**Kick-off memo: driverless floor sweeper-scrubber for hire**

A machine rental firm wants a robot that sweeps, scrubs and dries hard floors in one pass, in warehouses, car parks and shopping centres. Each hire brings new users, so the robot will be knocked, badly rinsed and moved by van. We plan 300 a year. It sits in the middle of its market on price.

**Work**
- Sweep at least 900 mm wide and scrub at least 550 mm. Dry at least 100 mm beyond the scrubbed strip on each side.
- Carry 95 litres of clean water and take all of it back.
- Drive at 1.2 m/s. Work 4 hours per charge on 24 V, at a mean draw of 1,400 W.
- Climb 8 % ramps with full water, travelling but not scrubbing.

**Size**
- Pass a 1,200 mm doorway, with length up to 1,500 mm and height up to 1,400 mm.
- Turn round in a 2.2 m aisle.
- Weigh at most 350 kg empty, for the van's tail lift.

**People and hard use**
- Stop within 500 mm from full speed, and also when touched.
- A dead machine must be pushable by hand.
- Body panels take a person leaning with 200 N.
- Whatever wears or fills with dirt comes off without tools.
- Expect standing water and detergent, indoors.

**The firm's docks** are already installed. On the robot's centreline they need:
- two charging bars, each 80 x 21 mm, one above the other at 40 mm pitch, their middle 288 mm above the floor
- a water inlet at 486 mm
- a beacon receiver at 367 mm

We are a sheet-metal and welding shop. Tooling has to pay for itself at this volume, so no hardened tools for large body panels. Two fitters with hand tools do final assembly.

**Design reasoning**

## What the floor and the ramp ask

I budget 300 kg empty. With 95 kg of water the robot weighs 395 kg, or 3,875 N. An 8 % ramp plus 2 % rolling drag needs 387 N at the tyre. The water must move from one tank to another without starving the driven wheel of grip. The scrub deck has to fit between that wheel and the rear axle.

## Layout

| Choice | Taken | Rejected, and why |
|---|---|---|
| Drive | One driven, steered wheel, 250 x 80 mm, 615 mm ahead of the rear axle | Two driven rear wheels and a front castor. A castor of this size with 60 mm trail reaches 185 mm behind its pivot; the scrub deck starts at 152 mm |
| Scrubbing | Two rollers, 110 x 650 mm, with a litter tray behind | Two 275 mm discs. They turn flat and cannot throw litter into a tray, so sweeping would need a roller of its own |
| Tanks | Clean tank on the floor over the rear axle, dirty tank above the battery | Both on the floor. Two tanks like the clean one and the 270 mm battery need 2 x 332 + 270 = 934 mm; 778 mm is free behind the steering |

Steering through ±90° lets the robot turn about the middle of its rear axle. The bumper is the farthest point, at about 960 mm.

## Force on each axis

| Axis | Needs | Has |
|---|---|---|
| Traction | 387 N x 0.125 m = 48 N m | 65 N m rated, 150 peak |
| Steering | 60 % of the weight on the wheel, friction 0.8: 2,330 x 0.8 x 0.08/4 = 37 N m | 100 N m |
| Each roller | half of 265 N, friction 0.35: 132 x 0.35 x 0.055 = 2.5 N m | 3.6 N m |
| Deck lift | 27 kg = 265 N | 1,500 N |
| Squeegee lift | about 12 kg, rising up to 2.9 mm per mm of rod: 340 N | 1,500 N |
| Each side broom | to be tested | 4 N m |

## The steered wheel

Motor, 30:1 gearing, brake and encoder are bought as one wheel drive. A 200 W servo turns it through a 50:1 gearbox and a 20:80 spur pair of module 2. At the 160 N m peak the teeth carry 160/0.08 = 2,000 N, so they are induction hardened.

Braking sets the spindle's size. The peak 150 N m gives 1,200 N at the floor, 308 mm below the lower bearing's shoulder, or 370 N m. The 35 mm spindle with its 20 mm bore has a section modulus of 3,760 mm³, so it sees 98 MPa before the 0.8 mm fillet's notch effect. That notch about doubles it, so fatigue under repeated braking must be worked out before release, and with it the C45's heat treatment. Two 32007 tapered bearings carry it. The motor leads run through the bore, where steering only twists them.

A hand lever frees the brake for pushing. Its switch keeps the drives off until it is down again.

## Sweeping and scrubbing

Two 300 mm brooms, 730 mm apart, sweep 1,030 mm and throw inward. The deck hangs on four parallel links. Its actuator lowers it 90 mm and runs on to 120 mm, leaving its pin free in 55 mm slots. The deck's own weight then presses the bristles as they wear: it can sink 30 mm and rise 25 mm.

The front roller is driven from the right and the rear one from the left, so the two motors balance the deck. Belt guards leave 3.5 mm to the side plate, too little for a finger.

## Drying

Two curved rubber blades form a suction chamber about 985 mm wide. The beam swings ±12° about a pivot over the rear axle, with centring springs, and rocks ±2° to follow the floor. Guide rollers meet walls first. Open slots under two hand knobs let the beam pull free if it catches.

## Water and battery

The clean tank measures 316 x 652 x 480 mm inside. Less about 2 litres for grooves and corners, it holds 97 litres. The dirty tank holds about 100 litres to the brim. A blocked hose can draw 12 kPa, which loads its top with 0.522 x 0.668 x 12,000 = 4.2 kN, so four moulded columns prop the top on the floor.

Moving 95 kg forward by 470 mm adds 95 x 470/615 = 73 kg to the drive wheel during a shift. Grip is therefore poorest at the start.

The battery is 25.6 V x 230 Ah = 5.9 kWh and sits on the floor plate, between the axles.

## Pieces and processes at 300 a year

| Pieces | Material | Process, and what it asks |
|---|---|---|
| Frame, squeegee yoke, bumper carrier | S235 | Sawn tube and laser-cut plate, welded, powder coated; rivet nuts in closed tubes |
| Spindle, hub, gears, stub axles | C45 | Turned; gear teeth hobbed |
| Wheel cradle, deck links, broom arms | S235 | Laser cut, the arms folded, the cradle's cable duct milled, powder coated |
| Deck, tray, squeegee arm, head and beam | Stainless 304 | Laser cut, folded or rolled, mostly welded; bends at one thickness |
| Roller shafts; bearing housings, broom hubs | Stainless 303; aluminium 6061 | Turned |
| Tanks | HDPE, 8 mm | Rotationally moulded; generous radii |
| Hood, nose, chin, tail, side panels, lid | ABS, 4 mm | Vacuum formed on one-sided tools, then routed |
| Camera panel, flank covers, turret, dock cup, wheel caps | ABS | Injection moulded in unhardened aluminium tools, for pockets and walls on both faces |
| Light diffuser | Acrylic | Injection moulded |
| Handle blocks, slot trims | PA12 | Printed from powder |
| Blades, flaps | Natural rubber | Cut from sheet |
| Electrical box and lid | DC01 | Folded, corners welded |

Motors, actuators, wheels, brushes, pump, vacuum motor, lidars, cameras and controllers are bought.

## Stopping and docking

The stop button, key, bumper edge, both safety lidars and the brake lever's switch feed one safety relay. It drops the contactor and the traction torque. At 1,200 N, 395 kg slows at 3.0 m/s², which takes 237 mm; 0.16 s of reaction adds 192 mm. Those 1,200 N are the motor's peak, but a stop cuts the motor: the spring brake must be ordered to give the same 150 N m at the wheel. With the clean tank full, about 2,330 - 716 = 1,614 N rests on that wheel, so its tyre needs a friction of 0.74, or somewhat less, as braking throws weight onto it. Wet floors may not give that; a lower speed for them is to be worked out. The forward field at full speed is 600 mm.

## Cables and hoses

Except at the steered wheel, leads pass the floor in grommets. Flat loops pay out the deck's travel. Clean water runs in 12 mm hose and suction in 38 mm hose. No water hose crosses the electrical box.

## Building and servicing

1. Weld and coat the frame.
2. Fit steering, wheels, broom arms, deck and squeegee linkage.
3. Fit battery, electrics and tanks.
4. Fit bumper and nose, then slide in rollers and tray from the sides.
5. Hang the sills, then fit left quarter panel, hood, doors and tail. The right quarter panel is the last shell on.
6. Fit squeegee beam and brooms.

In service the sills swing out. Two knobs free each roller's end plate, and the tray slides out to the left. Three knobs hold each side broom and each flap, thumb screws the squeegee's blades, and a toggle clamp its hose.

## Check against the brief

| Target | Verdict |
|---|---|
| Sweep 900, scrub 550 mm | Met: 1,030 and 650 |
| Dry 100 mm beyond each side | Met straight ahead: about 167, or 118 with the squeegee fully swung. Missed in tight turns, as the rollers' ends then run wide: on the spot to 515 mm, the blades' only to 530. The computer has the water off and the deck off the floor 0.8 m before such turns, the distance from spray bar to rear blade, so that the squeegee first dries what lies between; below what radius is still to be worked out and tested |
| 95 litres, all taken back | Clean side met. Dirty side missed: the 5 litres spare to the brim are only about 15 mm of level, and the float will probably shut sooner. The tank must grow taller until 95 litres lie below the float's shut-off level, and the hood and lidar over it must rise to suit, within the 149 mm of height left; by how much is to be worked out |
| 1.2 m/s | Met on the level: 93 rpm on 250 mm. Downhill only 1 m/s, so that it stops in time |
| 4 h at 1,400 W, 24 V | Missed once the battery has aged: a new one gives 5.9/1.4 = 4.2 h, using nearly the whole charge. For 4 h at 80 % of its capacity it needs 5,600/0.8/25.6 = 273 Ah; room and weight to be worked out |
| 8 % ramp | Torque met; wet grip to be tested with a full clean tank |
| 1,200 mm doorway | Met: 1,062, or 1,070 with the squeegee swung |
| Length 1,500, height 1,400 mm | Met: 1,347, about 1,420 swung; 1,251 |
| Turn in 2.2 m | Met, but not from the aisle's middle: the nose sweeps 0.96 m and its lidar's field needs 150 mm more, so 1.11 m must be free on that side |
| 350 kg empty | 300 by estimate, without the larger battery, taller tank, broom lift and added safety edges; to be weighed with them |
| Stop in 500 mm | 430 by calculation on the level, given the brake torque and grip above; to be tested on a wet floor and down a ramp. On 8 %, (1,200 - 310)/395 = 2.25 m/s² predicts 320 + 192 = 512, so the computer, whose inertial unit feels the slope, caps downhill speed at 1 m/s: 222 + 160 = 382 |
| Stop on touch | Missed in part: the bumper edge covers only the nose; the rear relies on its lidar. Sides and squeegee beam need safety edges too: the beam's must reach past its castors, within the 80 mm of length left, and all must stay inside the guide rollers, which still have to meet walls first. How a touch on those rollers stops the robot is still to be worked out |
| Push by hand | Brake lever fitted; force to be tested |
| 200 N lean | To be tested |
| No tools | Missed in part: guide rollers, belts and tyres wear too, and need tools. The guide rollers must get hand knobs; about belts and tyres the firm has to be asked. Rollers, tray and strainer come off by hand. So do side brooms, blades and flaps, where socket screws would need a hex key, and the squeegee beam's hose, where a worm-drive clip would need a screwdriver. The brooms' knobs stay 70 mm above the floor, the flaps' 28 mm from the belt guards, and the blades' thumb screws over 5 mm from the rear tyres with the beam swung. Whether hand-tight knobs stay put on the turning brooms is to be tested |
| Docks | Met: bars, inlet and receiver at the given heights |
| Standing water, detergent, bad rinsing, knocks, van transport | To be tested |
| No hardened tools for large panels | Met: the formed panels need none, and the moulded flank covers run in aluminium tools |
| Two fitters, hand tools | To be tried on the first build; the battery alone weighs 45 kg |
| Middle price, tooling that pays for itself | Not costed; both to be worked out before release |

Two more weak spots stay open. The brooms have no lift, so they touch the floor in transit and wear; their arms must get one. Changing the battery is a workshop job, because the right quarter and a post must come off first; the firm hasn't yet been asked whether that suits it.

The model that follows still lacks the taller dirty tank with its raised hood and lidar, the larger battery, the broom lift, the guide rollers' knobs, and the touch stop on sides, squeegee beam and guide rollers. It cannot be released without them.

design.py (build123d, millimetres) builds the pieces and their assembly, and ends with product, the parts list, where each made piece names the folder of its shop programs. Its other words: bodies: what moves as one, the first standing still; joins: how the copies of a body hold; joints: a tree, each at 0 in the pose drawn; flexible: thin and springy; stops: copies that meet at the end of a range; loops: pins that close a linkage; couples: gears, screws, belts and cables; followers: pushed along until they touch; rolls: how it runs on the floor; springs: their two ends; cables: drawn only; order: each copy with the way it comes from, and how far; show: about six seconds of the product at work; along: threaded on before the wire is fixed; carries: the load of its use; yearly: how many are made in a year; spec: the ratings, loads, sizes and flows of such a product; drives: what moves each axis; tools: tool points with their payload. Part 1 of 6:

FILE: design.py
import functools
import math
from bisect import bisect

from build123d import *

# The origin is on the floor under the rear axle; +x is rearward, -y the robot's left side.

# ---------------------------------------------------------------- skin
WALL = 4  # formed ABS shells
BOND = 0.1  # glue line
SEAM = 2.5  # shut line between shells
WAIST_Z = 610  # top of the black shells
HOOD_Z = WAIST_Z + SEAM
TAIL_IN = 6  # the tail is this much narrower a side than the flanks
# z, nose x, nose depth, nose fullness, half width, tail x, tail depth, tail fullness
HOOD_ROWS = [(590, -919, 252, 2.35, 441, 295, 110, 4), (680, -907, 249, 2.33, 435, 293, 112, 3.9), (760, -885, 244, 2.3, 429, 288, 116, 3.7),
             (840, -852, 240, 2.27, 421, 279, 122, 3.5), (910, -813, 238, 2.24, 407, 266, 132, 3.3), (970, -762, 237, 2.2, 378, 246, 148, 3.1),
             (1010, -711, 236, 2.17, 342, 219, 160, 2.9), (1036, -666, 236, 2.14, 305, 186, 168, 2.7), (1059, -606, 235, 2.1, 260, 142, 168, 2.5),
             (1076, -531, 221, 2.05, 206, 89, 160, 2.3), (1090, -417, 178, 2, 130, 17, 130, 2.1), (1098, -273, 85, 2, 44, -84, 60, 2)]
# for each row, x and depth of the four creases of the channel that carries the flank cover
HOOD_CREASES = [(-458, 0, -409, 8, -199, 8, -132, 0), (-428, 0, -372, 7.5, -128, 8, -58, 0), (-392, 0, -332, 6, -45, 6, 20, 2), (-348, 0, -276, 3, 45, 5.2, 100, 5.6),
                (-310, 0, -228, 1, 40, 4.7, 85, 5.3), (-300, 0, -205, 1, 20, 4.7, 60, 5.4), (-295, 0, -200, 1, -10, 4.7, 25, 5.3), (-290, 0, -200, 1, -45, 4.6, -15, 5.2),
                (-280, 0, -205, 2, -80, 4.8, -52, 5.4), (-255, 1, -205, 2, -120, 4.5, -95, 5.3), (-212, 1, -190, 2, -155, 4, -134, 5), (-179, 1, -170, 2, -162, 4, -153, 5)]
BASE_ROWS = [(z, x, 252, 2.35, 440, 295, 110, 4) for z, x in ((90, -930), (200, -930), (280, -930), (360, -930), (440, -930), (520, -928), (630, -916))]
# for each row, x and depth of the eight creases that sweep up from the sill, round the wheel arch
BASE_CREASES = [(-512, 0, -483, 8, -383, 8, -365, 0, -253, 0, -205, 8, -172, 8, -142, 0), (-511, 0, -480, 8, -374, 8, -352, 0, -246, 0, -197, 8, -152, 8, -123, 0),
                (-509, 0, -475, 8, -358, 8, -324, 0, -230, 0, -176, 8, -114, 8, -74, 0), (-503, 0, -465, 8, -332, 8, -289, 0, -197, 0, -132, 8, -42, 8, 12, 1),
                (-492, 0, -448, 8, -297, 8, -244, 0, -136, 0, -62, 7, 70, 7, 110, 5), (-474, 0, -421, 8, -249, 8, -187, 0, -45, 1, 34, 5, 125, 6, 150, 6),
                (-439, 0, -380, 8, -169, 8, -100, 0, 95, 4, 135, 5, 155, 5, 170, 6)]
SIDE_Y = 440  # half width over the flanks
CHANNEL = 8  # depth of the channel
NOSE_X = -729  # rear edge of nose and chin
SIDE_X = NOSE_X + SEAM
TAIL_X = 271  # front edge of the tail
TAIL_Z = 160
TAIL_NOTCH = [(-157, 20, 6), (157, 20, 6), (100, 340, 40), (-100, 340, 40)]  # room for the suction hose
TAIL_SLOT, DRAIN_CLIP_AT = (314, 445, 56, 90), (300, 860)  # y, z, width and height of the drain hose's way out; y and z of its clip
NOSE_Z = 206
NOSE_ROLL = [(197, 24), (201, 17), (206, 10.5), (212, 5.5), (220, 2), (230, 0.4), (243, 0), (260, 0), (284, 0)]  # z, inset
CHIN_Z, CHIN_TOP, CHIN_R, CHIN_DRAFT = 120, 160, 10, 2
SILL_Z, SILL_TOP, SILL_FRONT, SILL_END = 118, 281, NOSE_X + 4, -70
SLOT_Z, SLOT_R, SLOT_X = 180, 30, -696  # round end of the lidar slot
ARCH_R = 146
DOOR_Z, DOOR_END, DOOR_R = 373, -306, 60
FINGER_X = -649
BROOM_NOTCH = [(-656, SILL_Z), (-652, 142, 16), (-535, 142, 90), (-485, SILL_Z, 40)]
LID = [(-226, -307, 6), (-226, 307, 6), (-500, 307, 190), (-645, 200, 230), (-683, 0, 520), (-645, -200, 230), (-500, -307, 190)]
LID_Z, LID_GRIP, GRIP_FLOOR = 1029, (-450, -40), 1060
REST_LAP, REST_LEDGE, REST_SHIFT = 26, 12, 4  # the lid's seat: under the hood, under the lid, and how much less beside the hinges' nuts
REST_Z = 1011  # its rim is trimmed level
ROOF_SCREW_X, ROOF_SCREW_Y, TIE_MOUNT_T = (-210, -30), 257, 3  # two screw heads on the roof's shoulder
ROOF_HOLE = [(-165, -70, 60), (-60, -100, 100), (212, -100, 20), (212, 100, 20), (-60, 100, 100), (-165, 70, 60)]  # under turret and console
COVER = [(-396, 600, 5), (-335, 745, 800), (-175, 935, 900), (-70, 1030, 40), (62, 1030, 120), (178, 942, 30), (115, 888, 200), (-85, 735, 600), (-187, 600, 5)]
COVER_Y, FRAME_Y, COVER_T = 308, 284, 3.7  # inner edges, wall
COVER_SCREWS = [(-366, 632), (-293, 761), (-196, 880), (-48, 1014), (62, 1008), (146, 944), (-2, 821), (-108, 729), (-192, 633)]
FRAME_OUT, FRAME_TOP = 14, 1038  # the cover's backing frame laps the hood by this much
FRAME_WINDOW = [(-360, 600), (-303, 730, 700), (-150, 908, 800), (-58, 995, 30), (50, 995, 100), (120, 940, 20), (92, 916, 200), (-114, 757, 600), (-232, 600)]
MOUND = (-5, 925, 140, 115, 28)  # x, z, half length, half height, rise of the flank camera's bulge
POCKET = [(-42, 866, 12), (42, 880, 45), (30, 985, 45), (-76, 958, 12)]
POCKET_MOUTH = 436
PANEL = [(-46, 915, 12), (-146, 675, 95), (146, 675, 95), (46, 915, 12)]  # nose camera panel
PANEL_FLAP = [(-48, 762, 16), (-62, 696, 40), (62, 696, 40), (48, 762, 16)]
PANEL_SLIT_Z, PANEL_LIP = 729, 9
BROW = (-822, 828, 66, 44)  # x, z, radius and half height of the downward camera's brow
STRIP_Z, STRIP_H, STRIP_Y, STRIP_T = 561, 30, 394, 2
DOCK_Z, DOCK_W, DOCK_H, DOCK_R, DOCK_BACK = 462, 236, 102, 38, -858
DOCK_EYE_Z, DOCK_EYE_D = 367, 34
CONTACT_Z, CONTACT_PITCH, CONTACT_W, CONTACT_H, CONTACT_T = 288, 40, 80, 21, 8
BLOCK_W, BLOCK_H, BLOCK_FACE = 76, 56, -930.35
SONAR_D, SONAR_PITCH = 20, 26
SONAR_NOSE, SONAR_CORNER, SONAR_FLANK = (176, 492), (-752, 491), (-262, 643)
NOSE_SCREW, CHIN_SCREW = (-744, 408), (-752, 136)
LIDAR_X, LIDAR_D, LIDAR_Z, LIDAR_H = -90, 105, 1170, 81
SPINE_Y, SPINE_Z, SPINE_END, SPINE_T = 112, 1104, 236, 3
BROW_TOP, SCREEN_SLOPE, SCREEN_W, SCREEN_H = (82, 1111), 20, 186, 122
TURRET_ROWS = [(1100, 83), (1110, 77), (1125, 72), (1152, 66), (1186, 59)]  # z, radius
TURRET_TAIL = 18
STOP_AT, KEY_AT = (38, -76), (38, 76)
HANDLE_Y, HANDLE_X, HANDLE_SPAN, HANDLE_RISE, HANDLE_SINK, HANDLE_D, HANDLE_R = 272, 146, 124, 42, 22, 18, 27
HANDLE_Z, HANDLE_PITCH, HANDLE_LEAN = 1020, 20, 10
SCAN_X, SCAN_D, SCAN_HOLES = -878, 56, 36  # 2D lidar in the slot
REAR_SCAN_OUT, REAR_SCAN_Z, REAR_SCAN_W, REAR_LEAD_Y = 36, 400, 70, -60  # its twin hangs on the tail, and looks out over the squeegee
EDGE_Z, EDGE_H, EDGE_OUT, EDGE_END, EDGE_RIB = 135, 26, 26, -772, 7  # rubber safety edge, and the rib along its top
CAMERA_W, CAMERA_H, FUNNEL_T = 54, 26, 2.5
FILL_D = 16

# ---------------------------------------------------------------- chassis
RAIL, RAIL_Y, RAIL_Z, TUBE_WALL, TUBE_R = 40, 385, 310, 3, 5  # box section, its middle, its underside
RAIL_IN = RAIL_Y - RAIL / 2
CROSS_X = (-760, -500, 0, 215)
FLOOR_Z, FLOOR_T = RAIL_Z + RAIL, 4
FLOOR_TOP = FLOOR_Z + FLOOR_T
FLOOR_HALF = [(-874, 240, 30), (-776, 402, 40), (-700, 412, 40), (CROSS_X[3] + 16, 412, 6)]
POST, POST_X, SHELF_Z = 30, (-735, -255, 215), 578  # upper frame: box section, posts, underside of the waist rails
FOOT_T, FOOT_HOLES = 5, 62  # the battery slides out to the right, once that quarter is unscrewed from outside and the post is unbolted with its door; hood and tail stay on
SHELF_TOP = SHELF_Z + POST
LIFT_X, STRAP_X, MAST_X, MAST_TOP = -445, (-300, 30), -152, 1085
BEARER_X = (-665, LIFT_X, STRAP_X[0], MAST_X, POST_X[2])
CARRIER_X, CARRIER_T, CARRIER_W = CROSS_X[0] - RAIL / 2, 4, 700  # bumper carrier
STAY_Z, STAY_H, STAY_T, STAY_FIX_Y = 183, 30, 8, (43, 335)  # a bar on the link hangers backs the carrier's foot
CLEARANCE = {3: 3.4, 4: 4.5, 5: 5.5, 6: 6.6, 8: 9, 10: 11}
PITCH = {3: 0.5, 4: 0.7, 5: 0.8, 6: 1, 8: 1.25, 10: 1.5, 12: 1.75, 16: 2}
RIVET_NUTS = {5: (7, 9, 5.5), 6: (9, 11.2, 6.5)}  # hole, length as set, length of thread
CLINCH_NUTS = {3: (4.2, 6.3, 1.5), 4: (5.4, 7.9, 2), 5: (6.4, 8.7, 2), 6: (8.75, 11.1, 4.1)}  # hole, body, its height
BRACKET_T, BRACKET_W, BRACKET_H, SIDE_REACH = 3, 25, 62, 51  # angles bonded to the shells
QUARTER_FIX_X, QUARTER_TOP_X, QUARTER_BOW, QUARTER_SCREW, CATCH_X = (-712, -420, -250, 150), (-80, 150), 0.3, 30, -660
HOOD_FIX_X, HOOD_FIX_Y, HOOD_BRACKET_W, HOOD_LEAN = -560, 180, 50, (3.3, 1.3)  # the hood's front and rear brackets, and how far their pads lean in
NOSE_FIX_Y, TAIL_FIX_Y, STUD, CONTACT_HOLES, CONTACT_TAP, BLOCK_T, SLEEVE_D = 220, 235, 14, 44, 5.2, 5, 7
DOOR_PIN, DOOR_HINGE_Z, DOOR_OPEN = (-285, 416), (430, 545), 90
SILL_PIN, SILL_OPEN, SILL_HINGE_H, SILL_HINGE_T, KNUCKLE = (-672, 421), 90, 80, 6, 20  # each sill swings out, for the rollers and the tray
SILL_BAR, SILL_BAR_Z, SILL_STOP_X = (15, 30), 260, -100
LINER_Y, LINER_T, LINER_JOGGLE = SIDE_Y - CHANNEL - WALL - BOND, 3, (-545, -515)  # the steel plate behind a sill
LID_HINGE_X, LID_OPEN = (-400, -280), 100

# ---------------------------------------------------------------- wheels and steering
WHEEL_R, WHEEL_W, WHEEL_OUT = 125, 76, 445
CAP_D, CAP_EYE, CAP_POCKETS = 215, 58, 5
STUB_D, STUB_SEATS, HANGER_W, HANGER_T = 25, (8, 44), 130, 6  # seats of two 6205 bearings
STEER_X, DRIVE_W = -615, 80
STEER_RANGE, STEER_STOP_R = 90, 64
CRADLE_Z, CRADLE_T, CRADLE_BOLTS = 254, 10, (80, 170)
GEAR_Z, GEAR_W, MODULE, GEAR_TEETH, PINION_TEETH, BACKLASH = 274, 16, 2, 80, 20, 0.15
PINION_Y = MODULE * (GEAR_TEETH + PINION_TEETH) / 2
PLATE_Z, GEAR_PCD, HUB_PCD, SERVO_PCD = RAIL_Z - 10, 72, 102, 52
KING_D, KING_CUP_D, KING_W, KING_CORNER = 35, 62, 18, 1  # tapered roller bearing 32007 X, ISO 355
KING_Z, KING_SLEEVE = (PLATE_Z + 8, PLATE_Z + 62), 8  # backs of the two cones; the upper seal's sleeve
KING_SHOULDER, KING_FILLET, KING_NUT_D, KING_NUT_H = 45, 0.8, 50, 11  # the shoulder under the lower cone takes the wheel's whole braking moment
HUB_D, HUB_FLANGE_D, GEAR_PILOT = 76, 122, 48
CABLE_BORE, CABLE_MOUTH, CABLE_SLOT, GEAR_SCREW_ANGLES = 20, 44, (24, 134), (0, 45, 135, 180, 225, 315)  # the motor's leads go up the spindle
DUCT_FLOOR, DUCT_END, DUCT_R = 2, DRIVE_W / 2 + 2, 5  # over the tread the cable slot has a steel floor
RELEASE_Z, RELEASE_TURN = 150, 40  # the brake's hand lever

# ---------------------------------------------------------------- brooms
BROOM_X, BROOM_Y, BROOM_D, BROOM_HUB_D, BROOM_TOP = -590, 365, 300, 74, 98
BROOM_PIVOT, BROOM_ARM_Z, BROOM_ARM_W, BROOM_T, BROOM_RISE = (-500, 175), 126, 76, 4, 12
BROOM_PCD, BROOM_MOTOR_PCD = 50, 45

# ---------------------------------------------------------------- scrub deck, with its heights as lowered to the floor
ROLLER_X, ROLLER_D, ROLLER_L, BRISTLE_L = (-400, -284), 110, 650, 18
DRIVE_HAND = (1, 0)  # the front roller is driven from the right and the rear one from the left, so that their motors balance the deck
DECK_Y, SIDE_T, DECK_T = 330, 5, 2  # inside of the side plates, their thickness, the housing's
DECK_X, DECK_TOP, SKID_Z = (-461, -128), 138, 18  # inside of the housing, which leaves litter 28 over the rollers; lower edge of the side plates
DECK_SECTION = [(DECK_X[0], 30), (DECK_X[0], DECK_TOP), (DECK_X[1], DECK_TOP), (DECK_X[1], SKID_Z)]
SIDE_ENDS, SIDE_TOP, MOTOR_PAD, ROLLER_WAY = (-470, -112), 165, 46, ROLLER_D / 2 + 1  # the last two are half widths: of a motor's seat, and of a roller's way out
IDLER_KNOB, IDLER_DOWEL = (35, 95), (45, 60)  # to each side of the roller's axis, and above it
BELT_PITCH, BELT_TEETH, SMALL_TEETH, LARGE_TEETH, BELT_CENTRES, BELT_Y = 5, 85, 16, 40, 141.21, 349  # HTD 5M
HOUSING_L, HOUSING_PCD, MOTOR_PCD = 22, 46, 66
LINK_X, LINK_Z, LINK_RUN, LINK_DROP, LINK_Y, LINK_T = -482, (110, 170), 196, 30, 225, 8
DECK_LIFT, DECK_STROKE, DECK_FLOAT, YOKE_BAR = 90, 120, 55, 25  # at work the deck lies on its rollers, and can sink 30 and rise 25
LUG_T, LUG_W, LUG_RISE, LUG_GAP = 4, 24, 24, 21.5
TRAY_X, TRAY_Y, TRAY_Z, TRAY_T, TRAY_LIP, TRAY_STEP = (-226, -129), 329, (SKID_Z + DECK_T, 120), 1.5, 72, 4  # 4.3 litres; it lifts over a step and slides out to the left
SPRAY_AT, SPRAY_D, SPRAY_INLET, SPRAY_BEND = (-450, 114), 12, (-300, 175), 24  # x and z of the bar; y and z of its inlet
FLAP_X, FLAP_Z, FLAP_T, FLAP_SET = (-338, -133), (7, 156), 4, 10  # slots let it down to the floor
FLAP_Y, FLAP_FIX_X, FLAP_FIX_Z, STRIP_CLAMP_T = LINER_Y - LINER_T - FLAP_T, (-318, -240, -153), 132, 2
GUARD_W, GUARD_Z, GUARD_LIFT, GUARD_T, GUARD_POSTS = 80, (SKID_Z, 216), 35, 1.5, (45, 93)  # the posts stand inside the belt, so far above the roller's axis
GUARD_GAP = 3.5  # from its rim to the side plate: it clears the motors' screws, and lets in no finger, ISO 13857

# ---------------------------------------------------------------- squeegee
FRONT_BLADE, REAR_BLADE = (310, 950, 30.8), (355, 827, 36.8)  # x at the middle, radius, half angle
BLADE_T, BAND_T, BEAM_T, BEAM_Z, BEAM_TOP_T, BLADE_SCREWS, BLADE_SCREW = 4, 1.5, 4, (22, 58), 6, 7, 4
BEAM_TOP = BEAM_Z[1] + BEAM_TOP_T
GUIDE_AT, GUIDE_D, GUIDE_H, BEAM_END = (164, 487), 88, 24, 498
CASTOR_AT, CASTOR_D, CASTOR_STUDS, CASTOR_KNOB = (368, 371), 45, (332, 362), (264, 340)
CASTOR_DOWEL, CASTOR_DOWEL_D, CASTOR_DOWEL_SEAT = (259, 352), 4, 3.98  # under the knob: it keeps the bracket from turning when the castor is dragged sideways
CASTOR_KNOB_H, FILTER_AT, FILTER_L, FILTER_FIX_Y = 8, (243, -358), 164, (-325, -290)  # fully raised and rocked, the knob stays 8 under the water filter's bowl
FORK_TOP, BLADE_PRESS = BEAM_TOP - 10, 3  # nuts on the castors' studs set how far the blades lay over
PORT_X, HOSE_D, BEAM_KNOB = 330, 38, (326, 95)
SWING_X, SWING_RANGE, SWING_Z, SWING_BLOCK, SWING_PIN, YOKE_END = 0, 12, (234, 294), 50, 20, 165
ARM_PIVOT, HEAD_PIVOT, TIE_RISE = (45, 142), (248, 92), 58  # arm and tie rod keep the beam level, and carry it back from the tyres as it rises; the rod's length sets its pitch
ARM_W, ARM_T, ARM_DROP, EAR_R = 51, 4, 20, 16
HEAD_X, HEAD_T, HEAD_W, HEAD_FOOT = 272, 8, 108, 82
ROLL_Z, ROLL_GUIDE, ROLL_RANGE, ROLL_WASHER, SADDLE_T = 140, (38, 92), 2, 0.8, 5  # the beam rocks 17 up and down at its tips
RAM_X, RAM_RANGE, EYE_SLOT = (86, 234), (-12, 18.5), 20  # it lifts the beam 50, and at work it can sink 30 and rise 21
SPRING_X, SPRING_Y, SWING_STOP_X = 150, 150, 70

# ---------------------------------------------------------------- tanks and electrics
TANK_WALL, TANK_R, GROOVE, SUMP, SUMP_PLAY = 8, 24, 8, 22, 4
STRAP_W, STRAP_T, STRAP_FOOT = 25, 1.5, 3
# neck: x, y, diameter, height, opening
CLEAN_TANK = dict(x=(-135, 197), y=334, z=(FLOOR_TOP, 850), corner=45, neck=(-46, 215, 100, 248, 70))  # 95 litres
DIRTY_TANK = dict(x=(-700, -178), y=334, z=(SHELF_TOP, 948), corner=130, neck=(-540, 0, 220, 26, 180))  # 100 litres to the brim
NECK_GAP, NECK_SQUEEZE, NECK_LIP, NECK_LIP_T = 6, 2, 7, 4  # the filler neck rises through the roof in a sponge seal
NECK_HOLE, FILLER_HOLE, OUTLET_HOLE, DRAIN_HOLE, DRAIN_D, DRAIN_DROP = DIRTY_TANK["neck"][4], CLEAN_TANK["neck"][4], 22, 35, 32, 27.5
DIRTY_PORTS, PORT_HOLE, PORT_PLUG, BASKET_L = ((-372, 95), (-372, -95)), 100, 92, 110  # from the squeegee, to the vacuum motor; both lie under the lid
HOSE_BENDS = ((-150, 130), (-187, -95))  # where their hoses turn, on each side of the mast
PIPE_THREAD = (20.96, 1.814)  # G1/2, ISO 228
VACUUM_X, VACUUM_SHELF, VACUUM_PCD, VACUUM_INLET = -30, 872, 170, 157
ELBOW_RISE, TROUGH_Y, SUMP_Y = 32, 140, 304
RIB_X, RIB_Y, RIB_R, RIB_DEPTH = (-600, -250), 236, 45, 14
COLUMN_X, COLUMN_Y, COLUMN_D, COLUMN_WAIST, COLUMN_R = (-476, -266), 152, 60, 46, 15  # four hollow columns prop the dirty tank's top on its floor against the 12 kPa of a clogged hose
PROBE_D, PROBE_HOLE, PROBE_L, HATCH_SEAL = 10, 16, (470, 200), 4
BATTERY_X, BATTERY_SIZE = -275, (270, 490, 180)  # eight cells of 207 x 54 x 174, on their sides
BOX_AT, BOX_SIZE, BOX_T, BUFFER_H = (-600, -232), (250, 240, 105), 2, 15
LID_SKIRT, LID_PLAY, GASKET_W, GASKET_T, GASKET_GAP = 28, 0.4, 9, 6, 4
BOARD_SIZE, BOARD_T, BOARD_HOLES, BOARD_LIFT = (140, 100), 1.6, (130, 90), 8
# the middle of each plug on the control board
PLUGS = {"left broom": (50, -40), "pump": (32, -40), "water valve": (14, -40), "squeegee lift": (-4, -40), "supply": (-26, -40), "relay": (-47, -40), "bus": (-60, 0),
         "right broom": (50, 40), "deck lift": (32, 40), "fill valve": (14, 40), "clean level": (-4, 40), "dirty level": (-22, 40), "light": (-42, 40)}
DECK_HOLE, SIDE_HOLE, MOTOR_HOLE, NOSE_HOLE, CARRIER_HOLE_Z = (-450, 312), (-120, -346), (-450, 105), (-810, -130), 240  # where cables go through the floor


# ================================================================ sketch and skin helpers
UP = (Align.CENTER, Align.CENTER, Align.MIN)
DOWN = (Align.CENTER, Align.CENTER, Align.MAX)
SIDES = (-1, 1)


def outline(points):
    """A flat face through corners (u, v) or (u, v, radius)."""
    corners, edges, ends = [Vector(p[0], p[1]) for p in points], [], []
    for k, (p, here) in enumerate(zip(points, corners)):
        back, ahead = (corners[k - 1] - here).normalized(), (corners[(k + 1) % len(points)] - here).normalized()
        radius, half = p[2] if len(p) > 2 else 0, math.acos(max(-1, min(1, back.dot(ahead)))) / 2
        run = radius / math.tan(half) if radius else 0
        ends.append((here + back * run, here + ahead * run, here + (back + ahead).normalized() * (radius / math.sin(half) - radius) if radius else None))
    for k, (start, end, middle) in enumerate(ends):
        if middle is not None:
            edges.append(Edge.make_three_point_arc(start, middle, end))
        if (ends[(k + 1) % len(ends)][0] - end).length > 1e-6:
            edges.append(Edge.make_line(end, ends[(k + 1) % len(ends)][0]))
    face = Face(Wire(edges))
    return face if face.normal_at().Z > 0 else Face(Wire([e.reversed() for e in edges[::-1]]))


def oblong(u, v, w, h, r=0):
    """A rectangle about (u, v) with round corners."""
    return outline([(u + a * w / 2, v + b * h / 2, r) for a, b in ((-1, -1), (1, -1), (1, 1), (-1, 1))])


def grown(face, by):
    return Face(face.outer_wire().offset_2d(by))


def prism(face, plane, start, end):
    """The face, laid in the plane and extruded from start to end along its normal."""
    return Solid.extrude(plane.offset(start) * face, plane.z_dir * (end - start))


def slab(x=(-1500, 1500), y=(-1500, 1500), z=(-100, 1500)):
    return Solid.make_box(x[1] - x[0], y[1] - y[0], z[1] - z[0], Plane((x[0], y[0], z[0])))


def rod(d, plane, start, end):
    return Solid.make_cylinder(d / 2, end - start, plane.offset(start))


def facing(at, way, across=None):
    """A plane at a point whose normal is way."""
    way = Vector(way).normalized()
    across = Vector(across or ((1, 0, 0) if abs(way.X) < 0.9 else (0, 1, 0)))
    return Plane(at, across - way * across.dot(way), way)


def eased(rows, count):
    """Rows at even steps, on curves through the given ones that never overshoot."""
    steps = [math.hypot(b[0] - a[0], b[4] - a[4]) for a, b in zip(rows, rows[1:])]
    rates = [[(v - u) / h for u, v in zip(a, b)] for a, b, h in zip(rows, rows[1:], steps)]
    slopes = [rates[0], *([2 * p * q / (p + q) if p * q > 0 else 0 for p, q in zip(a, b)] for a, b in zip(rates, rates[1:])), rates[-1]]
    out = []
    for i in range(count):
        s, k = i * sum(steps) / (count - 1), 0
        while k < len(steps) - 1 and s > steps[k]:
            s, k = s - steps[k], k + 1
        t, h = s / steps[k], steps[k]
        out.append([(1 + 2 * t) * (1 - t) ** 2 * a + t * (1 - t) ** 2 * h * p + t * t * (3 - 2 * t) * b + t * t * (t - 1) * h * q
                    for a, b, p, q in zip(rows[k], rows[k + 1], slopes[k], slopes[k + 1])])
    return out


QUARTER = 12  # points along a quarter of the nose or the tail


def quarter(depth, width, fullness):
    """Points along a quarter of a superellipse, from its tip to its side."""
    fine = [(depth * math.cos(k * math.pi / 1600) ** (2 / fullness) if k < 800 else 0, width * math.sin(k * math.pi / 1600) ** (2 / fullness)) for k in range(801)]
    run = [0]
    for p, q in zip(fine, fine[1:]):
        run.append(run[-1] + math.hypot((q[0] - p[0]) * 1.8, q[1] - p[1]))
    spots = [(i := bisect(run, s := run[-1] * k / QUARTER) - 1, (s - run[i]) / (run[i + 1] - run[i])) for k in range(QUARTER)]
    return [tuple(u + (v - u) * f for u, v in zip(fine[i], fine[i + 1])) for i, f in spots] + [fine[-1]]


def ring(row):
    """The points of one level section: nose, left flank with its creases, tail, right flank."""
    z, nose, depth, fullness, width, tail, tail_depth, tail_fullness, *creases = row
    left = [(nose + depth - x, -y) for x, y in quarter(depth, width, fullness)] + [(x, sunk - width) for x, sunk in zip(creases[::2], creases[1::2])]
    left += [(tail - tail_depth + x, -y) for x, y in quarter(tail_depth, width - TAIL_IN, tail_fullness)[::-1]]
    return [Vector(x, y, z) for x, y in left + [(x, -y) for x, y in left[-2:0:-1]]]


def inward(net, depth, closed=True):
    """A net of points moved along its normals; the first and last row stay level."""
    out, last = [], len(net) - 1
    for i, row in enumerate(net):
        moved = []
        for j, p in enumerate(row):
            before, after = (row[j - 1], row[(j + 1) % len(row)]) if closed else (row[max(j - 1, 0)], row[min(j + 1, len(row) - 1)])
            along = sum((v.normalized() for v in (p - before, after - p) if v.length), Vector())
            moved.append(p - along.cross(net[min(i + 1, last)][j] - net[max(i - 1, 0)][j]).normalized() * depth)
        level = sum(p.Z for p in moved) / len(moved)
        out.append([Vector(p.X, p.Y, level) for p in moved] if i in (0, last) else moved)
    return out


def curve(points):
    return Edge.make_spline(points, parameters=list(range(len(points))))


def section(points):
    half = len(points) // 2
    left, right = points[QUARTER:half - QUARTER + 1], points[half + QUARTER:len(points) - QUARTER + 1]
    return Wire([curve(points[-QUARTER:] + points[:QUARTER + 1]), *(Edge.make_line(p, q) for p, q in zip(left, left[1:])),
                 curve(points[half - QUARTER:half + QUARTER + 1]), *(Edge.make_line(p, q) for p, q in zip(right, right[1:]))])


@functools.cache
def hood_rows(count=24):
    return eased([a + b for a, b in zip(HOOD_ROWS, HOOD_CREASES)], count)


@functools.cache
def hood_body(depth=0):
    """The white upper body, depth under its skin."""
    return Solid.make_loft([section(r) for r in inward([ring(r) for r in hood_rows()], depth)])


@functools.cache
def nose_body(depth=0):
    """The lower body's nose, rolled in at its lower edge, depth under its skin."""
    rows = [(z, BASE_ROWS[0][1] + inset, BASE_ROWS[0][2] - inset, BASE_ROWS[0][3], SIDE_Y - inset, *BASE_ROWS[0][5:]) for z, inset in NOSE_ROLL] + [r[:8] for r in base_rows() if r[0] > 300]
    bows = [r[-QUARTER:] + r[:QUARTER + 1] for r in inward([ring(r) for r in rows], depth)]
    return Solid.make_loft([Wire([curve(b), Edge.make_line(b[-1], b[0])]) for b in bows])


@functools.cache
def base_rows():
    return eased([a + b for a, b in zip(BASE_ROWS, BASE_CREASES)], 13)


@functools.cache
def base_body(depth=0):
    """The black lower body, depth under its skin."""
    return Solid.make_loft([section(r) for r in inward([ring(r) for r in base_rows()], depth)])


def nose_plan(depth, z):
    """The outline of the nose from above, depth under its skin."""
    points = inward([ring((level, *BASE_ROWS[0][1:])) for level in (z, z + 1)], depth)[0]
    bow = points[-QUARTER:] + points[:QUARTER + 1]
    return Wire([curve(bow), Edge.make_line(bow[-1], bow[0])])


@functools.cache
def cover_body(depth=0):
    """The left flank under the cover, with the camera's bulge, depth under its skin."""
    net = []
    for z, _, _, _, width, tail, tail_depth, fullness, _, _, front, front_in, rear, rear_in, _, _ in hood_rows(47)[:35]:
        first, last, row = -430 + 0.62 * (z - 590), min(-120 + 1.25 * (z - 590), tail - 22), []
        for x in (first + (last - first) * k / 24 for k in range(25)):
            y = width - front_in - (rear_in - front_in) * (x - front) / (rear - front)
            if x > tail - tail_depth:
                y = (width - TAIL_IN) * (1 - ((x - tail + tail_depth) / tail_depth) ** fullness) ** (1 / fullness)
            reach = math.hypot((x - MOUND[0]) / MOUND[2], (z - MOUND[1]) / MOUND[3])
            row.append(Vector(x, -y - MOUND[4] * max(1 - reach * reach, 0) ** 3, z))
        net.append(row)
    rows = [(r, Vector(r[-1].X + 150, -120, r[-1].Z), Vector(r[0].X - 150, -120, r[0].Z)) for r in inward(net, depth, closed=False)]
    return Solid.make_loft([Wire([curve(r), Edge.make_line(r[-1], a), Edge.make_line(a, b), Edge.make_line(b, r[0])]) for r, a, b in rows])


def on_skin(body, start, way, across=None):
    """The plane that touches the body where a line from outside first meets it."""
    point, normal = min(body.find_intersection_points(Axis(start, way)), key=lambda hit: (hit[0] - Vector(start)).length)
    return facing(point, normal * (-1 if normal.dot(Vector(way)) > 0 else 1), across)


def on_side(body, x, z, across=None):
    return on_skin(body, (x, -700, z), (0, 1, 0), across)


def on_nose(body, y, z):
    return on_skin(body, (-1200, y, z), (1, 0, 0), (0, 1, 0))


def other_side(plane):
    flip = lambda v: (v.X, -v.Y, v.Z)
    return Plane(flip(plane.origin), flip(plane.x_dir), flip(plane.z_dir))


def both(planes):
    return [*planes, *map(other_side, planes)]


def sonar_holes(plane):
    return [plane.shift_origin(plane.origin + plane.x_dir * (s * SONAR_PITCH / 2)) for s in SIDES]


# ---------------------------------------------------------------- places on the skin
@functools.cache
def nose_sonars():
    return both([on_nose(base_body(), -SONAR_NOSE[0], SONAR_NOSE[1]), on_side(base_body(), *SONAR_CORNER, (0, 0, 1))])


@functools.cache
def flank_sonar():
    return on_side(cover_body(), *SONAR_FLANK).offset(0.6)


@functools.cache
def cover_screws():
    return [on_side(cover_body(), x, z) for x, z in COVER_SCREWS]


@functools.cache
def nose_screws():
    return both([on_side(base_body(), *NOSE_SCREW)])


@functools.cache
def chin_screws():
    level, lean = on_side(base_body(), *CHIN_SCREW), math.tan(math.radians(CHIN_DRAFT))
    out = Vector(level.z_dir.X, level.z_dir.Y, 0).normalized()
    return both([facing(level.origin - level.z_dir * 0.2, out + Vector(0, 0, lean))])


@functools.cache
def tail_screws():
    """Into studs under the rear cross member and the rear bearer"""
    spots = [on_skin(base_body(), (600, s * TAIL_FIX_Y, z - STUD / 2), (-1, 0, 0)) for z in (RAIL_Z, SHELF_Z) for s in SIDES]
    return [facing(p.origin, (p.z_dir.X, p.z_dir.Y, 0), (0, 0, 1)) for p in spots]


@functools.cache
def roof_screws():
    """Two hold the rear corners of the lid's seat; the third holds a mount for the left camera's lead."""
    front, rear = (on_skin(hood_body(), (x, -ROOF_SCREW_Y, 1300), (0, 0, -1)) for x in ROOF_SCREW_X)
    return both([front]) + [rear]


@functools.cache
def drain_clip():
    """Its own x points up the hood"""
    return on_skin(hood_body(), (600, *DRAIN_CLIP_AT), (-1, 0, 0), (0, 0, 1))


HANDLE = Plane(Pos(HANDLE_X, -HANDLE_Y, HANDLE_Z) * Rot(0, HANDLE_PITCH, 0) * Rot(HANDLE_LEAN, 0, 0))
HANDLE_LEGS = [HANDLE.shift_origin(HANDLE.origin + HANDLE.x_dir * (s * HANDLE_SPAN / 2)) for s in SIDES]
FRONT_CAMERA = facing((-806, 0, 891), (-1, 0, 0), (0, 1, 0))
DOWN_CAMERA = facing((-858, 0, 818), (-math.cos(math.radians(25)), 0, -math.sin(math.radians(25))), (0, 1, 0))
FLANK_CAMERA = facing((-2, -382, 924), (-0.3, -0.95, -0.1), (-0.3, 0, 1))
SCREEN = Plane(Pos(BROW_TOP[0], 0, BROW_TOP[1]) * Rot(0, SCREEN_SLOPE, 0) * Pos(80, 0, 0))
FILL_AT = facing((DOCK_BACK, 0, DOCK_Z + 24), (-1, 0, 0))
EDGE_LEAD = facing((BASE_ROWS[0][1] - 1, 0, EDGE_Z), (-1, 0, 0))


# ================================================================ shells
def trimmed(body, region, start=0, end=WALL):
    """The wall of a skin between two depths, inside a region."""
    with BuildPart() as shell:
        add(body(start))
        add(region, mode=Mode.INTERSECT)
        add(body(end), mode=Mode.SUBTRACT)
    return shell.part


def left_side(face, inner=200):
    return prism(face, Plane.XZ, inner, 500)


def from_front(face, back=-700):
    return prism(face, Plane.YZ, -1000, back)


def from_top(face, low=950):
    return prism(face, Plane.XY, low, 1300)


def lid_gap():
    return grown(outline(LID), SEAM)


def cover_gap():
    return grown(outline(COVER), 1.2)


def filler_gap(by=NECK_GAP):
    x, y, d = CLEAN_TANK["neck"][:3]
    return oblong(x, y, d + 2 * by, d + 2 * by, d / 2 + by)


def make_neck_seal():
    """A channel on the edge of the roof's hole, drawn unsqueezed: the filler neck takes a quarter off its back, and spills run off outside"""
    with BuildPart() as seal:
        add(trimmed(hood_body, from_top(filler_gap(NECK_GAP + NECK_LIP)) - from_top(filler_gap(-NECK_SQUEEZE)), -NECK_LIP_T, WALL + NECK_LIP_T))
        add(trimmed(hood_body, from_top(filler_gap(NECK_GAP + 2 * NECK_LIP)) - from_top(filler_gap())), mode=Mode.SUBTRACT)
    return seal.part


def make_hood():
    with BuildPart() as hood:
        add(trimmed(hood_body, slab(z=(HOOD_Z, 1200))))
        add([from_top(lid_gap()), from_top(outline(ROOF_HOLE)), from_top(filler_gap()), from_front(grown(outline(PANEL), 1.5))], mode=Mode.SUBTRACT)
        add([left_side(cover_gap()), prism(cover_gap(), Plane.XZ, -500, -200)], mode=Mode.SUBTRACT)
        add([rod(HANDLE_D + 1, leg, -35, 35) for leg in both(HANDLE_LEGS)], mode=Mode.SUBTRACT)
        drilled(CLEARANCE[4], lid_hinge_screws(-1) + sunk(roof_screws(), -4), 14)
        drilled(CLEARANCE[5], [drain_clip().offset(2)], 10)
    return hood.part


def lid_grip_hole():
    return oblong(*LID_GRIP, 110, 34, 12)


def make_lid():
    with BuildPart() as lid:
        add(trimmed(hood_body, from_top(outline(LID), LID_Z)))
        add(from_top(lid_grip_hole()), mode=Mode.SUBTRACT)
        drilled(CLEARANCE[4], lid_hinge_screws(1), 14)
    return lid.part


def nose_windows():
    return {"docking recess": oblong(0, DOCK_Z, DOCK_W, DOCK_H, DOCK_R), "contact block": oblong(0, CONTACT_Z, BLOCK_W, BLOCK_H, 6),
            "docking eye": Pos(0, DOCK_EYE_Z) * Face(Wire.make_circle(DOCK_EYE_D / 2)),
            "light slot": oblong(0, STRIP_Z, 2 * STRIP_Y - 30, 14, 7), "finger notch": outline([(-54, WAIST_Z + 12), (-42, WAIST_Z - 16, 8), (42, WAIST_Z - 16, 8), (54, WAIST_Z + 12)])}


def make_nose():
    with BuildPart() as nose:
        add(trimmed(nose_body, slab(x=(-1000, NOSE_X), z=(NOSE_Z, WAIST_Z))))
        add([from_front(w) for w in nose_windows().values()], mode=Mode.SUBTRACT)
        add([rod(SONAR_D, h, -9, 5) for p in nose_sonars() for h in sonar_holes(p)], mode=Mode.SUBTRACT)
        add([rod(5.5, p, -9, 5) for p in nose_screws()], mode=Mode.SUBTRACT)
    return nose.part


def strip_outline():
    return oblong(0, STRIP_Z, 2 * STRIP_Y, STRIP_H, 9)


def diffuser_features():
    return dict(under=base_body(-1.5 * BOND) & slab((-960, -690), (-450, 450), (510, 610)), outer=[base_body(-STRIP_T - 1.5 * BOND) & from_front(strip_outline())], recesses=[])


def make_light_diffuser():
    return moulded(**diffuser_features())


def make_light_tape():
    return trimmed(base_body, from_front(oblong(0, STRIP_Z, 2 * STRIP_Y - 50, 10)), -BOND, 1.4)


@functools.cache
def chin_body(depth=0):
    with BuildPart() as chin:
        add(Solid.make_loft([nose_plan(depth + (z - CHIN_Z) * math.tan(math.radians(CHIN_DRAFT)), z) for z in (CHIN_Z - 20, CHIN_TOP - depth)], ruled=True))
        fillet(chin.edges().group_by(Axis.Z)[-1].sort_by(SortBy.LENGTH)[-1], CHIN_R - depth)
    return chin.part


def chin_cutout():
    return outline([(-640, -366), (CARRIER_X - 8, -366, 10), (CARRIER_X - 8, 366, 10), (-640, 366)])


def make_chin():
    with BuildPart() as chin:
        add(trimmed(chin_body, slab(x=(-1000, NOSE_X), z=(CHIN_Z, 200))))
        add(from_top(chin_cutout(), 140), mode=Mode.SUBTRACT)
        add(rod(SCAN_D + 2, Plane((SCAN_X, 0, 0)), 150, 170), mode=Mode.SUBTRACT)
        add([rod(5.5, p, -9, 5) for p in chin_screws() + CHIN_TOP_SCREWS + [EDGE_LEAD]], mode=Mode.SUBTRACT)
    return chin.part


def make_safety_edge():
    """A hollow rubber sensing profile, bonded along the chin."""
    path = nose_plan(0, EDGE_Z).edges().filter_by(GeomType.BSPLINE)[0]
    start, step = min((k / 400 for k in range(200)), key=lambda t: abs((path @ t).X - EDGE_END)), EDGE_H / 2 - EDGE_RIB
    with BuildPart() as edge:
        for t in (start + (1 - 2 * start) * k / 24 for k in range(25)):
            way, out = path % t, min(EDGE_OUT, 12 + 90 * (min(t, 1 - t) - start))
            with BuildSketch(Plane(path @ t, Vector(0, 0, 1).cross(way) * (1 if Vector(0, 0, 1).cross(way).X < 0 else -1), way)):
                add(outline([(0.1, -EDGE_H / 2), (out, -EDGE_H / 2, 0.32 * out), (out, step - 1, 0.32 * out), (0.3 * out, step - 1), (0.3 * out, step), (0.3 * out + 4, step, 3),
                             (0.3 * out + 4, EDGE_H / 2, 3), (-0.6, EDGE_H / 2)]))
        loft()
    return edge.part


def door_outline():
    return outline([(SIDE_X, DOOR_Z, 3), (DOOR_END, DOOR_Z, DOOR_R), (DOOR_END, WAIST_Z, 3), (SIDE_X, WAIST_Z, 3)])


def quarter_outline():
    low, end, ledge = SILL_TOP + SEAM, DOOR_END + SEAM + 0.5, DOOR_Z - SEAM
    with BuildSketch() as panel:
        add(outline([(SIDE_X, low), (SILL_END + SEAM, low, 6), (SILL_END + SEAM, 246), (20, 288, 110), (105, 240, 130), (160, TAIL_Z, 20), (TAIL_X - SEAM, TAIL_Z),
                     (TAIL_X - SEAM, WAIST_Z), (end, WAIST_Z), (end, ledge, DOOR_R + SEAM), (SIDE_X, ledge)]))
        with Locations((FINGER_X, ledge + 20)):
            Circle(35, mode=Mode.SUBTRACT)
    return panel.face()


def sill_outline():
    with BuildSketch() as panel:
        add(outline([(SILL_FRONT, SILL_Z), *BROOM_NOTCH, (SILL_END, SILL_Z), (SILL_END, SILL_TOP, 4), (SILL_FRONT, SILL_TOP)]))
        with Locations((0, WHEEL_R)):
            Circle(ARCH_R - 8, mode=Mode.SUBTRACT)
        add(slot_outline(SLOT_R), mode=Mode.SUBTRACT)
    return panel.face()


def slot_outline(r):
    return outline([(SIDE_X - 20, SLOT_Z - r), (SLOT_X + r, SLOT_Z - r, r), (SLOT_X + r, SLOT_Z + r, r), (SIDE_X - 20, SLOT_Z + r)])


@functools.cache
def make_left_door():
    return trimmed(base_body, left_side(door_outline()))


def make_right_door():
    return mirror(make_left_door(), Plane.XZ)


@functools.cache
def make_left_quarter():
    return trimmed(base_body, left_side(quarter_outline()))


def make_right_quarter():
    with BuildPart() as panel:
        add(make_left_quarter().mirror(Plane.XZ))
        add([rod(CLEARANCE[5], p, -9, 5) for p in quarter_screws()], mode=Mode.SUBTRACT)
    return panel.part


@functools.cache
def make_left_sill():
    return trimmed(base_body, left_side(sill_outline()))


def make_right_sill():
    return mirror(make_left_sill(), Plane.XZ)


@functools.cache
def make_left_slot_trim():
    """The bevelled rim round the end of the lidar slot."""
    with BuildPart() as trim:
        add(left_side(slot_outline(SLOT_R - BOND), SIDE_Y - 22))
        add(base_body(), mode=Mode.INTERSECT)
        add(slab(x=(SILL_FRONT, 0)), mode=Mode.INTERSECT)
        add(Solid.make_loft([(Plane.XZ.offset(y) * slot_outline(r)).outer_wire() for y, r in ((SIDE_Y - 23, 15), (SIDE_Y + 1, SLOT_R - 2))], ruled=True), mode=Mode.SUBTRACT)
    return trim.part


def make_right_slot_trim():
    return mirror(make_left_slot_trim(), Plane.XZ)


def tail_slot():
    return oblong(*TAIL_SLOT, 24)


def make_tail():
    with BuildPart() as tail:
        add(trimmed(base_body, slab(x=(TAIL_X, 400), z=(TAIL_Z, WAIST_Z))))
        add([prism(face, Plane.YZ, 200, 400) for face in (outline(TAIL_NOTCH), tail_slot())], mode=Mode.SUBTRACT)
        add([rod(CLEARANCE[5], p, -9, 5) for p in tail_screws() + REAR_SCAN_BOLTS] + [rod(20, TAIL_GROMMET, -9, 5)], mode=Mode.SUBTRACT)
    return tail.part


def make_handle():
    with BuildPart() as handle:
        with BuildLine(Plane.XZ):
            FilletPolyline((-HANDLE_SPAN / 2, -HANDLE_SINK), (-HANDLE_SPAN / 2, HANDLE_RISE), (HANDLE_SPAN / 2, HANDLE_RISE), (HANDLE_SPAN / 2, -HANDLE_SINK), radius=HANDLE_R)
        with BuildSketch(Plane((-HANDLE_SPAN / 2, 0, -HANDLE_SINK))):
            Circle(HANDLE_D / 2)
        sweep()
        blind_tapped(8, [at(s * HANDLE_SPAN / 2, 0, -HANDLE_SINK, DOWNWARD) for s in SIDES], 14)
    return handle.part


@functools.cache
def make_left_handle_block():
    """Bonded under the hood, it spreads the handle's load"""
    with BuildPart() as block:
        add(prism(oblong(0, 0, HANDLE_SPAN + 28, 28, 14), HANDLE, -HANDLE_SINK - 8, 40))
        add(hood_body(WALL + BOND), mode=Mode.INTERSECT)
        add(prism(oblong(0, 0, HANDLE_SPAN - 28, 40), HANDLE, -40, 40) & hood_body(3 * WALL), mode=Mode.SUBTRACT)
        add(left_side(grown(outline(COVER), FRAME_OUT + 1)) - hood_body(2 * WALL + 1), mode=Mode.SUBTRACT)
        for leg in HANDLE_LEGS:
            add([rod(HANDLE_D + 0.6, leg, -HANDLE_SINK, 45), rod(9, leg, -40, 0)], mode=Mode.SUBTRACT)
    return block.part


def make_right_handle_block():
    return mirror(make_left_handle_block(), Plane.XZ)


# ================================================================ mouldings
def tapered(face, plane, root, tip, draft=0.6):
    """The face extruded from root, where it has its size, to tip, with draft."""
    return Solid.make_loft([(plane.offset(root) * face).outer_wire(), (plane.offset(tip) * grown(face, -abs(tip - root) * math.tan(math.radians(draft)))).outer_wire()], ruled=True)


def hopper(*faces):
    return Solid.make_loft([f.outer_wire() for f in faces], ruled=True)


def core_of(under, rooms, bosses):
    with BuildPart() as core:
        add(under)
        for room in rooms:
            add(room)
        for boss in bosses:
            add(boss, mode=Mode.SUBTRACT)
    return core.part


def moulded(under, outer, recesses, rooms=(), bosses=()):
    """A moulding: its outer bodies, less its recesses and windows, less the room behind it. under: the skin that its rim lies on."""
    with BuildPart() as piece:
        for body in outer:
            add(body)
        for recess in recesses:
            add(recess, mode=Mode.SUBTRACT)
        add(core_of(under, rooms, bosses), mode=Mode.SUBTRACT)
    return piece.part


def view_funnel(camera, plane, reach, mouth):
    """Recess, window and wall of the funnel from a camera's glass to a mouth in the plane."""
    floor = lambda by: camera.offset(-by) * oblong(0, 0, CAMERA_W + 2 * by, CAMERA_H + 2 * by, 3 + by)
    pane = camera * oblong(0, 0, CAMERA_W - 6, CAMERA_H - 6, 2)
    way = plane.z_dir * math.copysign(1, plane.z_dir.dot(camera.z_dir))
    return (hopper(floor(0), plane.offset(reach) * mouth), Solid.extrude(pane.moved(Location(way)), way * -(FUNNEL_T + 3)),
            hopper(floor(FUNNEL_T), plane.offset(reach) * grown(mouth, FUNNEL_T)))


def nose_panel_features():
    brow = lambda by: Pos(BROW[0], 0, BROW[1]) * scale(Solid.make_sphere(1), (BROW[2] - by, BROW[2] - by, BROW[3] - by), about=(0, 0, 0))
    rim = lambda by: tapered(grown(outline(PANEL), by), Plane.YZ, -770, -925)
    ahead = view_funnel(FRONT_CAMERA, Plane.YZ, -846, oblong(0, FRONT_CAMERA.origin.Z, CAMERA_W + 8, CAMERA_H + 8, 5))
    down = view_funnel(DOWN_CAMERA, Plane.YZ, -895, oblong(0, 811, CAMERA_W + 30, 42, 5))
    groove = (from_front(outline(PANEL_FLAP)) - from_front(grown(outline(PANEL_FLAP), -2))) - hood_body(1.5)
    slit = from_front(oblong(0, PANEL_SLIT_Z, 88, 4, 1.5), -886)
    return dict(under=hood_body(WALL + BOND + FUNNEL_T) & slab((-960, -740), (-150, 150), (630, 960)),
                outer=[hood_body() & rim(1.6), hood_body(WALL + BOND) & rim(PANEL_LIP), brow(0)],
                recesses=[*ahead[:2], *down[:2], groove, slit], rooms=[hood_body(3) & rim(1.6 - FUNNEL_T), brow(3)], bosses=[ahead[2], down[2]])


def make_nose_panel():
    return moulded(**nose_panel_features())


def above(face, z, top=1500):
    return (face & oblong(0, (z + top) / 2, 2000, top - z)).faces()[0]


def flank_core(body, inner):
    return (body + slab(y=(-inner, -100))) & slab((-460, 240), (-470, -250), (560, 1090))


def cover_features():
    recess, window, wall = view_funnel(FLANK_CAMERA, Plane.XZ, POCKET_MOUTH, grown(outline(POCKET), -FUNNEL_T - 1.5))
    return dict(under=flank_core(cover_body(COVER_T), COVER_Y), outer=[cover_body() & tapered(above(grown(outline(COVER), 0.8), HOOD_Z - 1.2), Plane.XZ, COVER_Y, 445)],
                recesses=[recess, window], bosses=[wall])


@functools.cache
def make_left_cover():
    with BuildPart() as cover:
        add(moulded(**cover_features()))
        add([rod(CLEARANCE[4], p, -9, 5) for p in cover_screws()] + [rod(SONAR_D, p, -9, 5) for p in sonar_holes(flank_sonar())], mode=Mode.SUBTRACT)
    return cover.part


def make_right_cover():
    return mirror(make_left_cover(), Plane.XZ)

def frame_features():
    return dict(under=flank_core(hood_body(2 * WALL), FRAME_Y), outer=[hood_body(WALL + BOND) & tapered(above(grown(outline(COVER), FRAME_OUT), HOOD_Z + 1, FRAME_TOP), Plane.XZ, FRAME_Y, 445)],
                recesses=[tapered(grown(outline(FRAME_WINDOW), -3), Plane.XZ, 445, FRAME_Y + 6)])


@functools.cache
def make_left_frame():
    """Bonded behind the hood's opening, it takes the cover's screws"""
    with BuildPart() as frame:
        add(moulded(**frame_features()))
        add([rod(5, p, -14, 0) for p in cover_screws()], mode=Mode.SUBTRACT)
    return frame.part


def make_right_frame():
    return mirror(make_left_frame(), Plane.XZ)


def dock_cup_features():
    mouth = lambda x, by: Plane.YZ.offset(x) * grown(nose_windows()["docking recess"], by)
    return dict(under=base_body(WALL) & slab((-960, -820), (-160, 160), (375, 550)), outer=[base_body() & tapered(grown(nose_windows()["docking recess"], 0.6), Plane.YZ, -845, -935)],
                recesses=[hopper(mouth(DOCK_BACK, -9), mouth(-920, -7), mouth(-936, -1))], bosses=[hopper(mouth(DOCK_BACK + 3, -6), mouth(-929, -3.7))])


def make_dock_cup():
    with BuildPart() as cup:
        add(moulded(**dock_cup_features()))
        add(rod(FILL_D, FILL_AT, -8, 4), mode=Mode.SUBTRACT)  # for the filling coupling
    return cup.part


def lid_grip_features():
    mouth = lambda z, by: Plane.XY.offset(z) * grown(lid_grip_hole(), by)
    return dict(under=hood_body(WALL) & slab((LID_GRIP[0] - 90, LID_GRIP[0] + 90), (LID_GRIP[1] - 50, LID_GRIP[1] + 50), (1030, 1120)),
                outer=[hood_body() & tapered(lid_grip_hole(), Plane.XY, GRIP_FLOOR - 4, 1100)],
                recesses=[hopper(mouth(GRIP_FLOOR, -7), mouth(1095, -4))], bosses=[hopper(mouth(GRIP_FLOOR - 2.5, -4.7), mouth(1095, -1.5))])


def make_lid_grip():
    return moulded(**lid_grip_features())


def spine_body(by):
    """The raised spine of the roof that carries the buttons and the screen, less by all round."""
    slope, drop = math.tan(math.radians(SCREEN_SLOPE)), by / math.cos(math.radians(SCREEN_SLOPE))
    plan = outline([(LIDAR_X - SPINE_Y, -SPINE_Y, SPINE_Y - 1), (SPINE_END, -SPINE_Y, 36), (SPINE_END, SPINE_Y, 36), (LIDAR_X - SPINE_Y, SPINE_Y, SPINE_Y - 1)])
    with BuildPart() as spine:
        with BuildSketch(Plane.XZ):
            add(outline([(-300, 950), (-300, SPINE_Z - by), (BROW_TOP[0] - 17 + by / 3, SPINE_Z - by, 6 + by), (BROW_TOP[0] - 3 + by / 3, BROW_TOP[1] - drop + (3 - by / 3) * slope, 10 - by),
                         (300, BROW_TOP[1] - drop - (300 - BROW_TOP[0]) * slope), (300, 950)]))
        extrude(amount=200, both=True)
        add(tapered(grown(plan, 6 - by), Plane.XY, 960, 1130, 3), mode=Mode.INTERSECT)
    return spine.part


def turret_body(by):
    with BuildPart() as turret:
        for z, r in TURRET_ROWS:
            with BuildSketch(Plane.XY.offset(z - by * (z > TURRET_ROWS[0][0]) - 3 * (z == TURRET_ROWS[0][0] and by > 0))):
                with Locations((LIDAR_X + TURRET_TAIL / 2, 0)):
                    SlotCenterToCenter(TURRET_TAIL, 2 * (r - by))
        loft()
    return turret.part


def screen_hole():
    return oblong(SCREEN.origin.X, 0, (SCREEN_H - 8) * math.cos(math.radians(SCREEN_SLOPE)), SCREEN_W - 14, 4)


def turret_features():
    top = TURRET_ROWS[-1][0]
    screen = from_top(screen_hole()) & prism(oblong(0, 0, 300, 300), SCREEN, -SPINE_T - 2, 2)
    buttons = [rod(22.3, Plane((*at, SPINE_Z)), -SPINE_T - 1, 2) for at in (STOP_AT, KEY_AT)]  # 22 mm panel holes, IEC 60947-5-1
    return dict(under=hood_body(-BOND) & slab((-250, 290), (-160, 160), (900, 1200)), outer=[spine_body(0), turret_body(0)],
                recesses=[rod(LIDAR_D + 2, Plane((LIDAR_X, 0, top)), -SPINE_T - 1, 2), screen, *buttons], rooms=[spine_body(SPINE_T), turret_body(SPINE_T)])


def make_turret():
    return moulded(**turret_features())


# ================================================================ feature helpers
def at(x, y, z, way=(0, 0, 1), across=None):
    return facing((x, y, z), way, across)


def within(places, planes):
    """Planes given in a piece's own coordinates, for each of its places."""
    return [Plane(place.location * plane.location) for place in places for plane in planes]


def circle_of(count, pcd, z=0, way=(0, 0, 1), turn=0):
    return [at(pcd / 2 * math.cos(a), pcd / 2 * math.sin(a), z, way) for a in (math.radians(turn + 360 * k / count) for k in range(count))]


def grid_of(dx, dy, z=0, way=(0, 0, 1)):
    return [at(a * dx / 2, b * dy / 2, z, way) for a in SIDES for b in SIDES]


def gear_holes(z):
    """They leave room for the cable slot along y."""
    return [at(GEAR_PCD / 2 * math.cos(a), GEAR_PCD / 2 * math.sin(a), z) for a in map(math.radians, GEAR_SCREW_ANGLES)]


def sunk(planes, by):
    return [p.offset(-by) for p in planes]


def turned_over(planes, by=0):
    return [facing(p.origin - p.z_dir * by, -p.z_dir, p.x_dir) for p in planes]


def outward(x, y, z):
    """Left and right, each facing out of the robot, with its own y up."""
    return [at(x, s * y, z, (0, s, 0), (-s, 0, 0)) for s in SIDES]


def upright(y):
    """The place of a plate that is drawn in side view, and lies on the left of y."""
    return at(0, y, 0, (0, -1, 0))


def either_side(inner, t):
    return [upright(-inner), upright(inner + t)]


def lug_pair(eye, foot):
    """The places of two lugs round an actuator's eye, with their feet toward foot."""
    return [at(eye.X, s * (LUG_GAP + LUG_T) / 2, eye.Z, (0, 1, 0), Vector(0, 1, 0).cross(Vector(foot))) for s in SIDES]


def holes(d, *points):
    with Locations(*points):
        Circle(d / 2, mode=Mode.SUBTRACT)


def drilled(d, planes, depth):
    add([rod(d, p, -depth, 0) for p in planes], mode=Mode.SUBTRACT)


def blind_tapped(size, planes, depth):
    drilled(size, planes, depth)
    drilled(round((size - PITCH[size]) * 20) / 20, planes, depth + 1.5 * PITCH[size] + 0.1)


def folded(points, t):
    """The section of a sheet that lies to the left of a line of corners, bent at a radius of one thickness."""
    corners = [Vector(*p) for p in points]
    ways = [(b - a).normalized() for a, b in zip(corners, corners[1:])]
    near, far = [], []
    for here, before, after in zip(corners, [ways[0], *ways], [*ways, ways[-1]]):
        turn, across = before.cross(after).Z, Vector(0, 0, 1).cross(before + after) * (t / (1 + before.dot(after)))
        radii = (0, 0) if abs(turn) < 1e-6 else (2 * t, t) if turn > 0 else (t, 2 * t)
        near.append((here.X, here.Y, radii[0]))
        far.append((here.X + across.X, here.Y + across.Y, radii[1]))
    return outline(near + far[::-1])


def channel(width, legs, t):
    """A U, open upward, with its back on v = 0."""
    return folded([(-width / 2, legs), (-width / 2, 0), (width / 2, 0), (width / 2, legs)], t)


def chamfered(points):
    """A half section through (r, z) or (r, z, chamfer)."""
    out = []
    for k, p in enumerate(points):
        here = Vector(p[0], p[1])
        cuts = [here + (Vector(*q[:2]) - here).normalized() * p[2] for q in (points[k - 1], points[(k + 1) % len(points)])] if len(p) > 2 else [here]
        out += [(c.X, c.Y) for c in cuts]
    return out


def revolved(section):
    revolve(Plane.XZ * outline(section), Axis.Z)


def hexagon(across, start, end, plane=Plane.XY):
    return prism(outline([(across / math.sqrt(3) * math.cos(k * math.pi / 3), across / math.sqrt(3) * math.sin(k * math.pi / 3)) for k in range(6)]), plane, start, end)
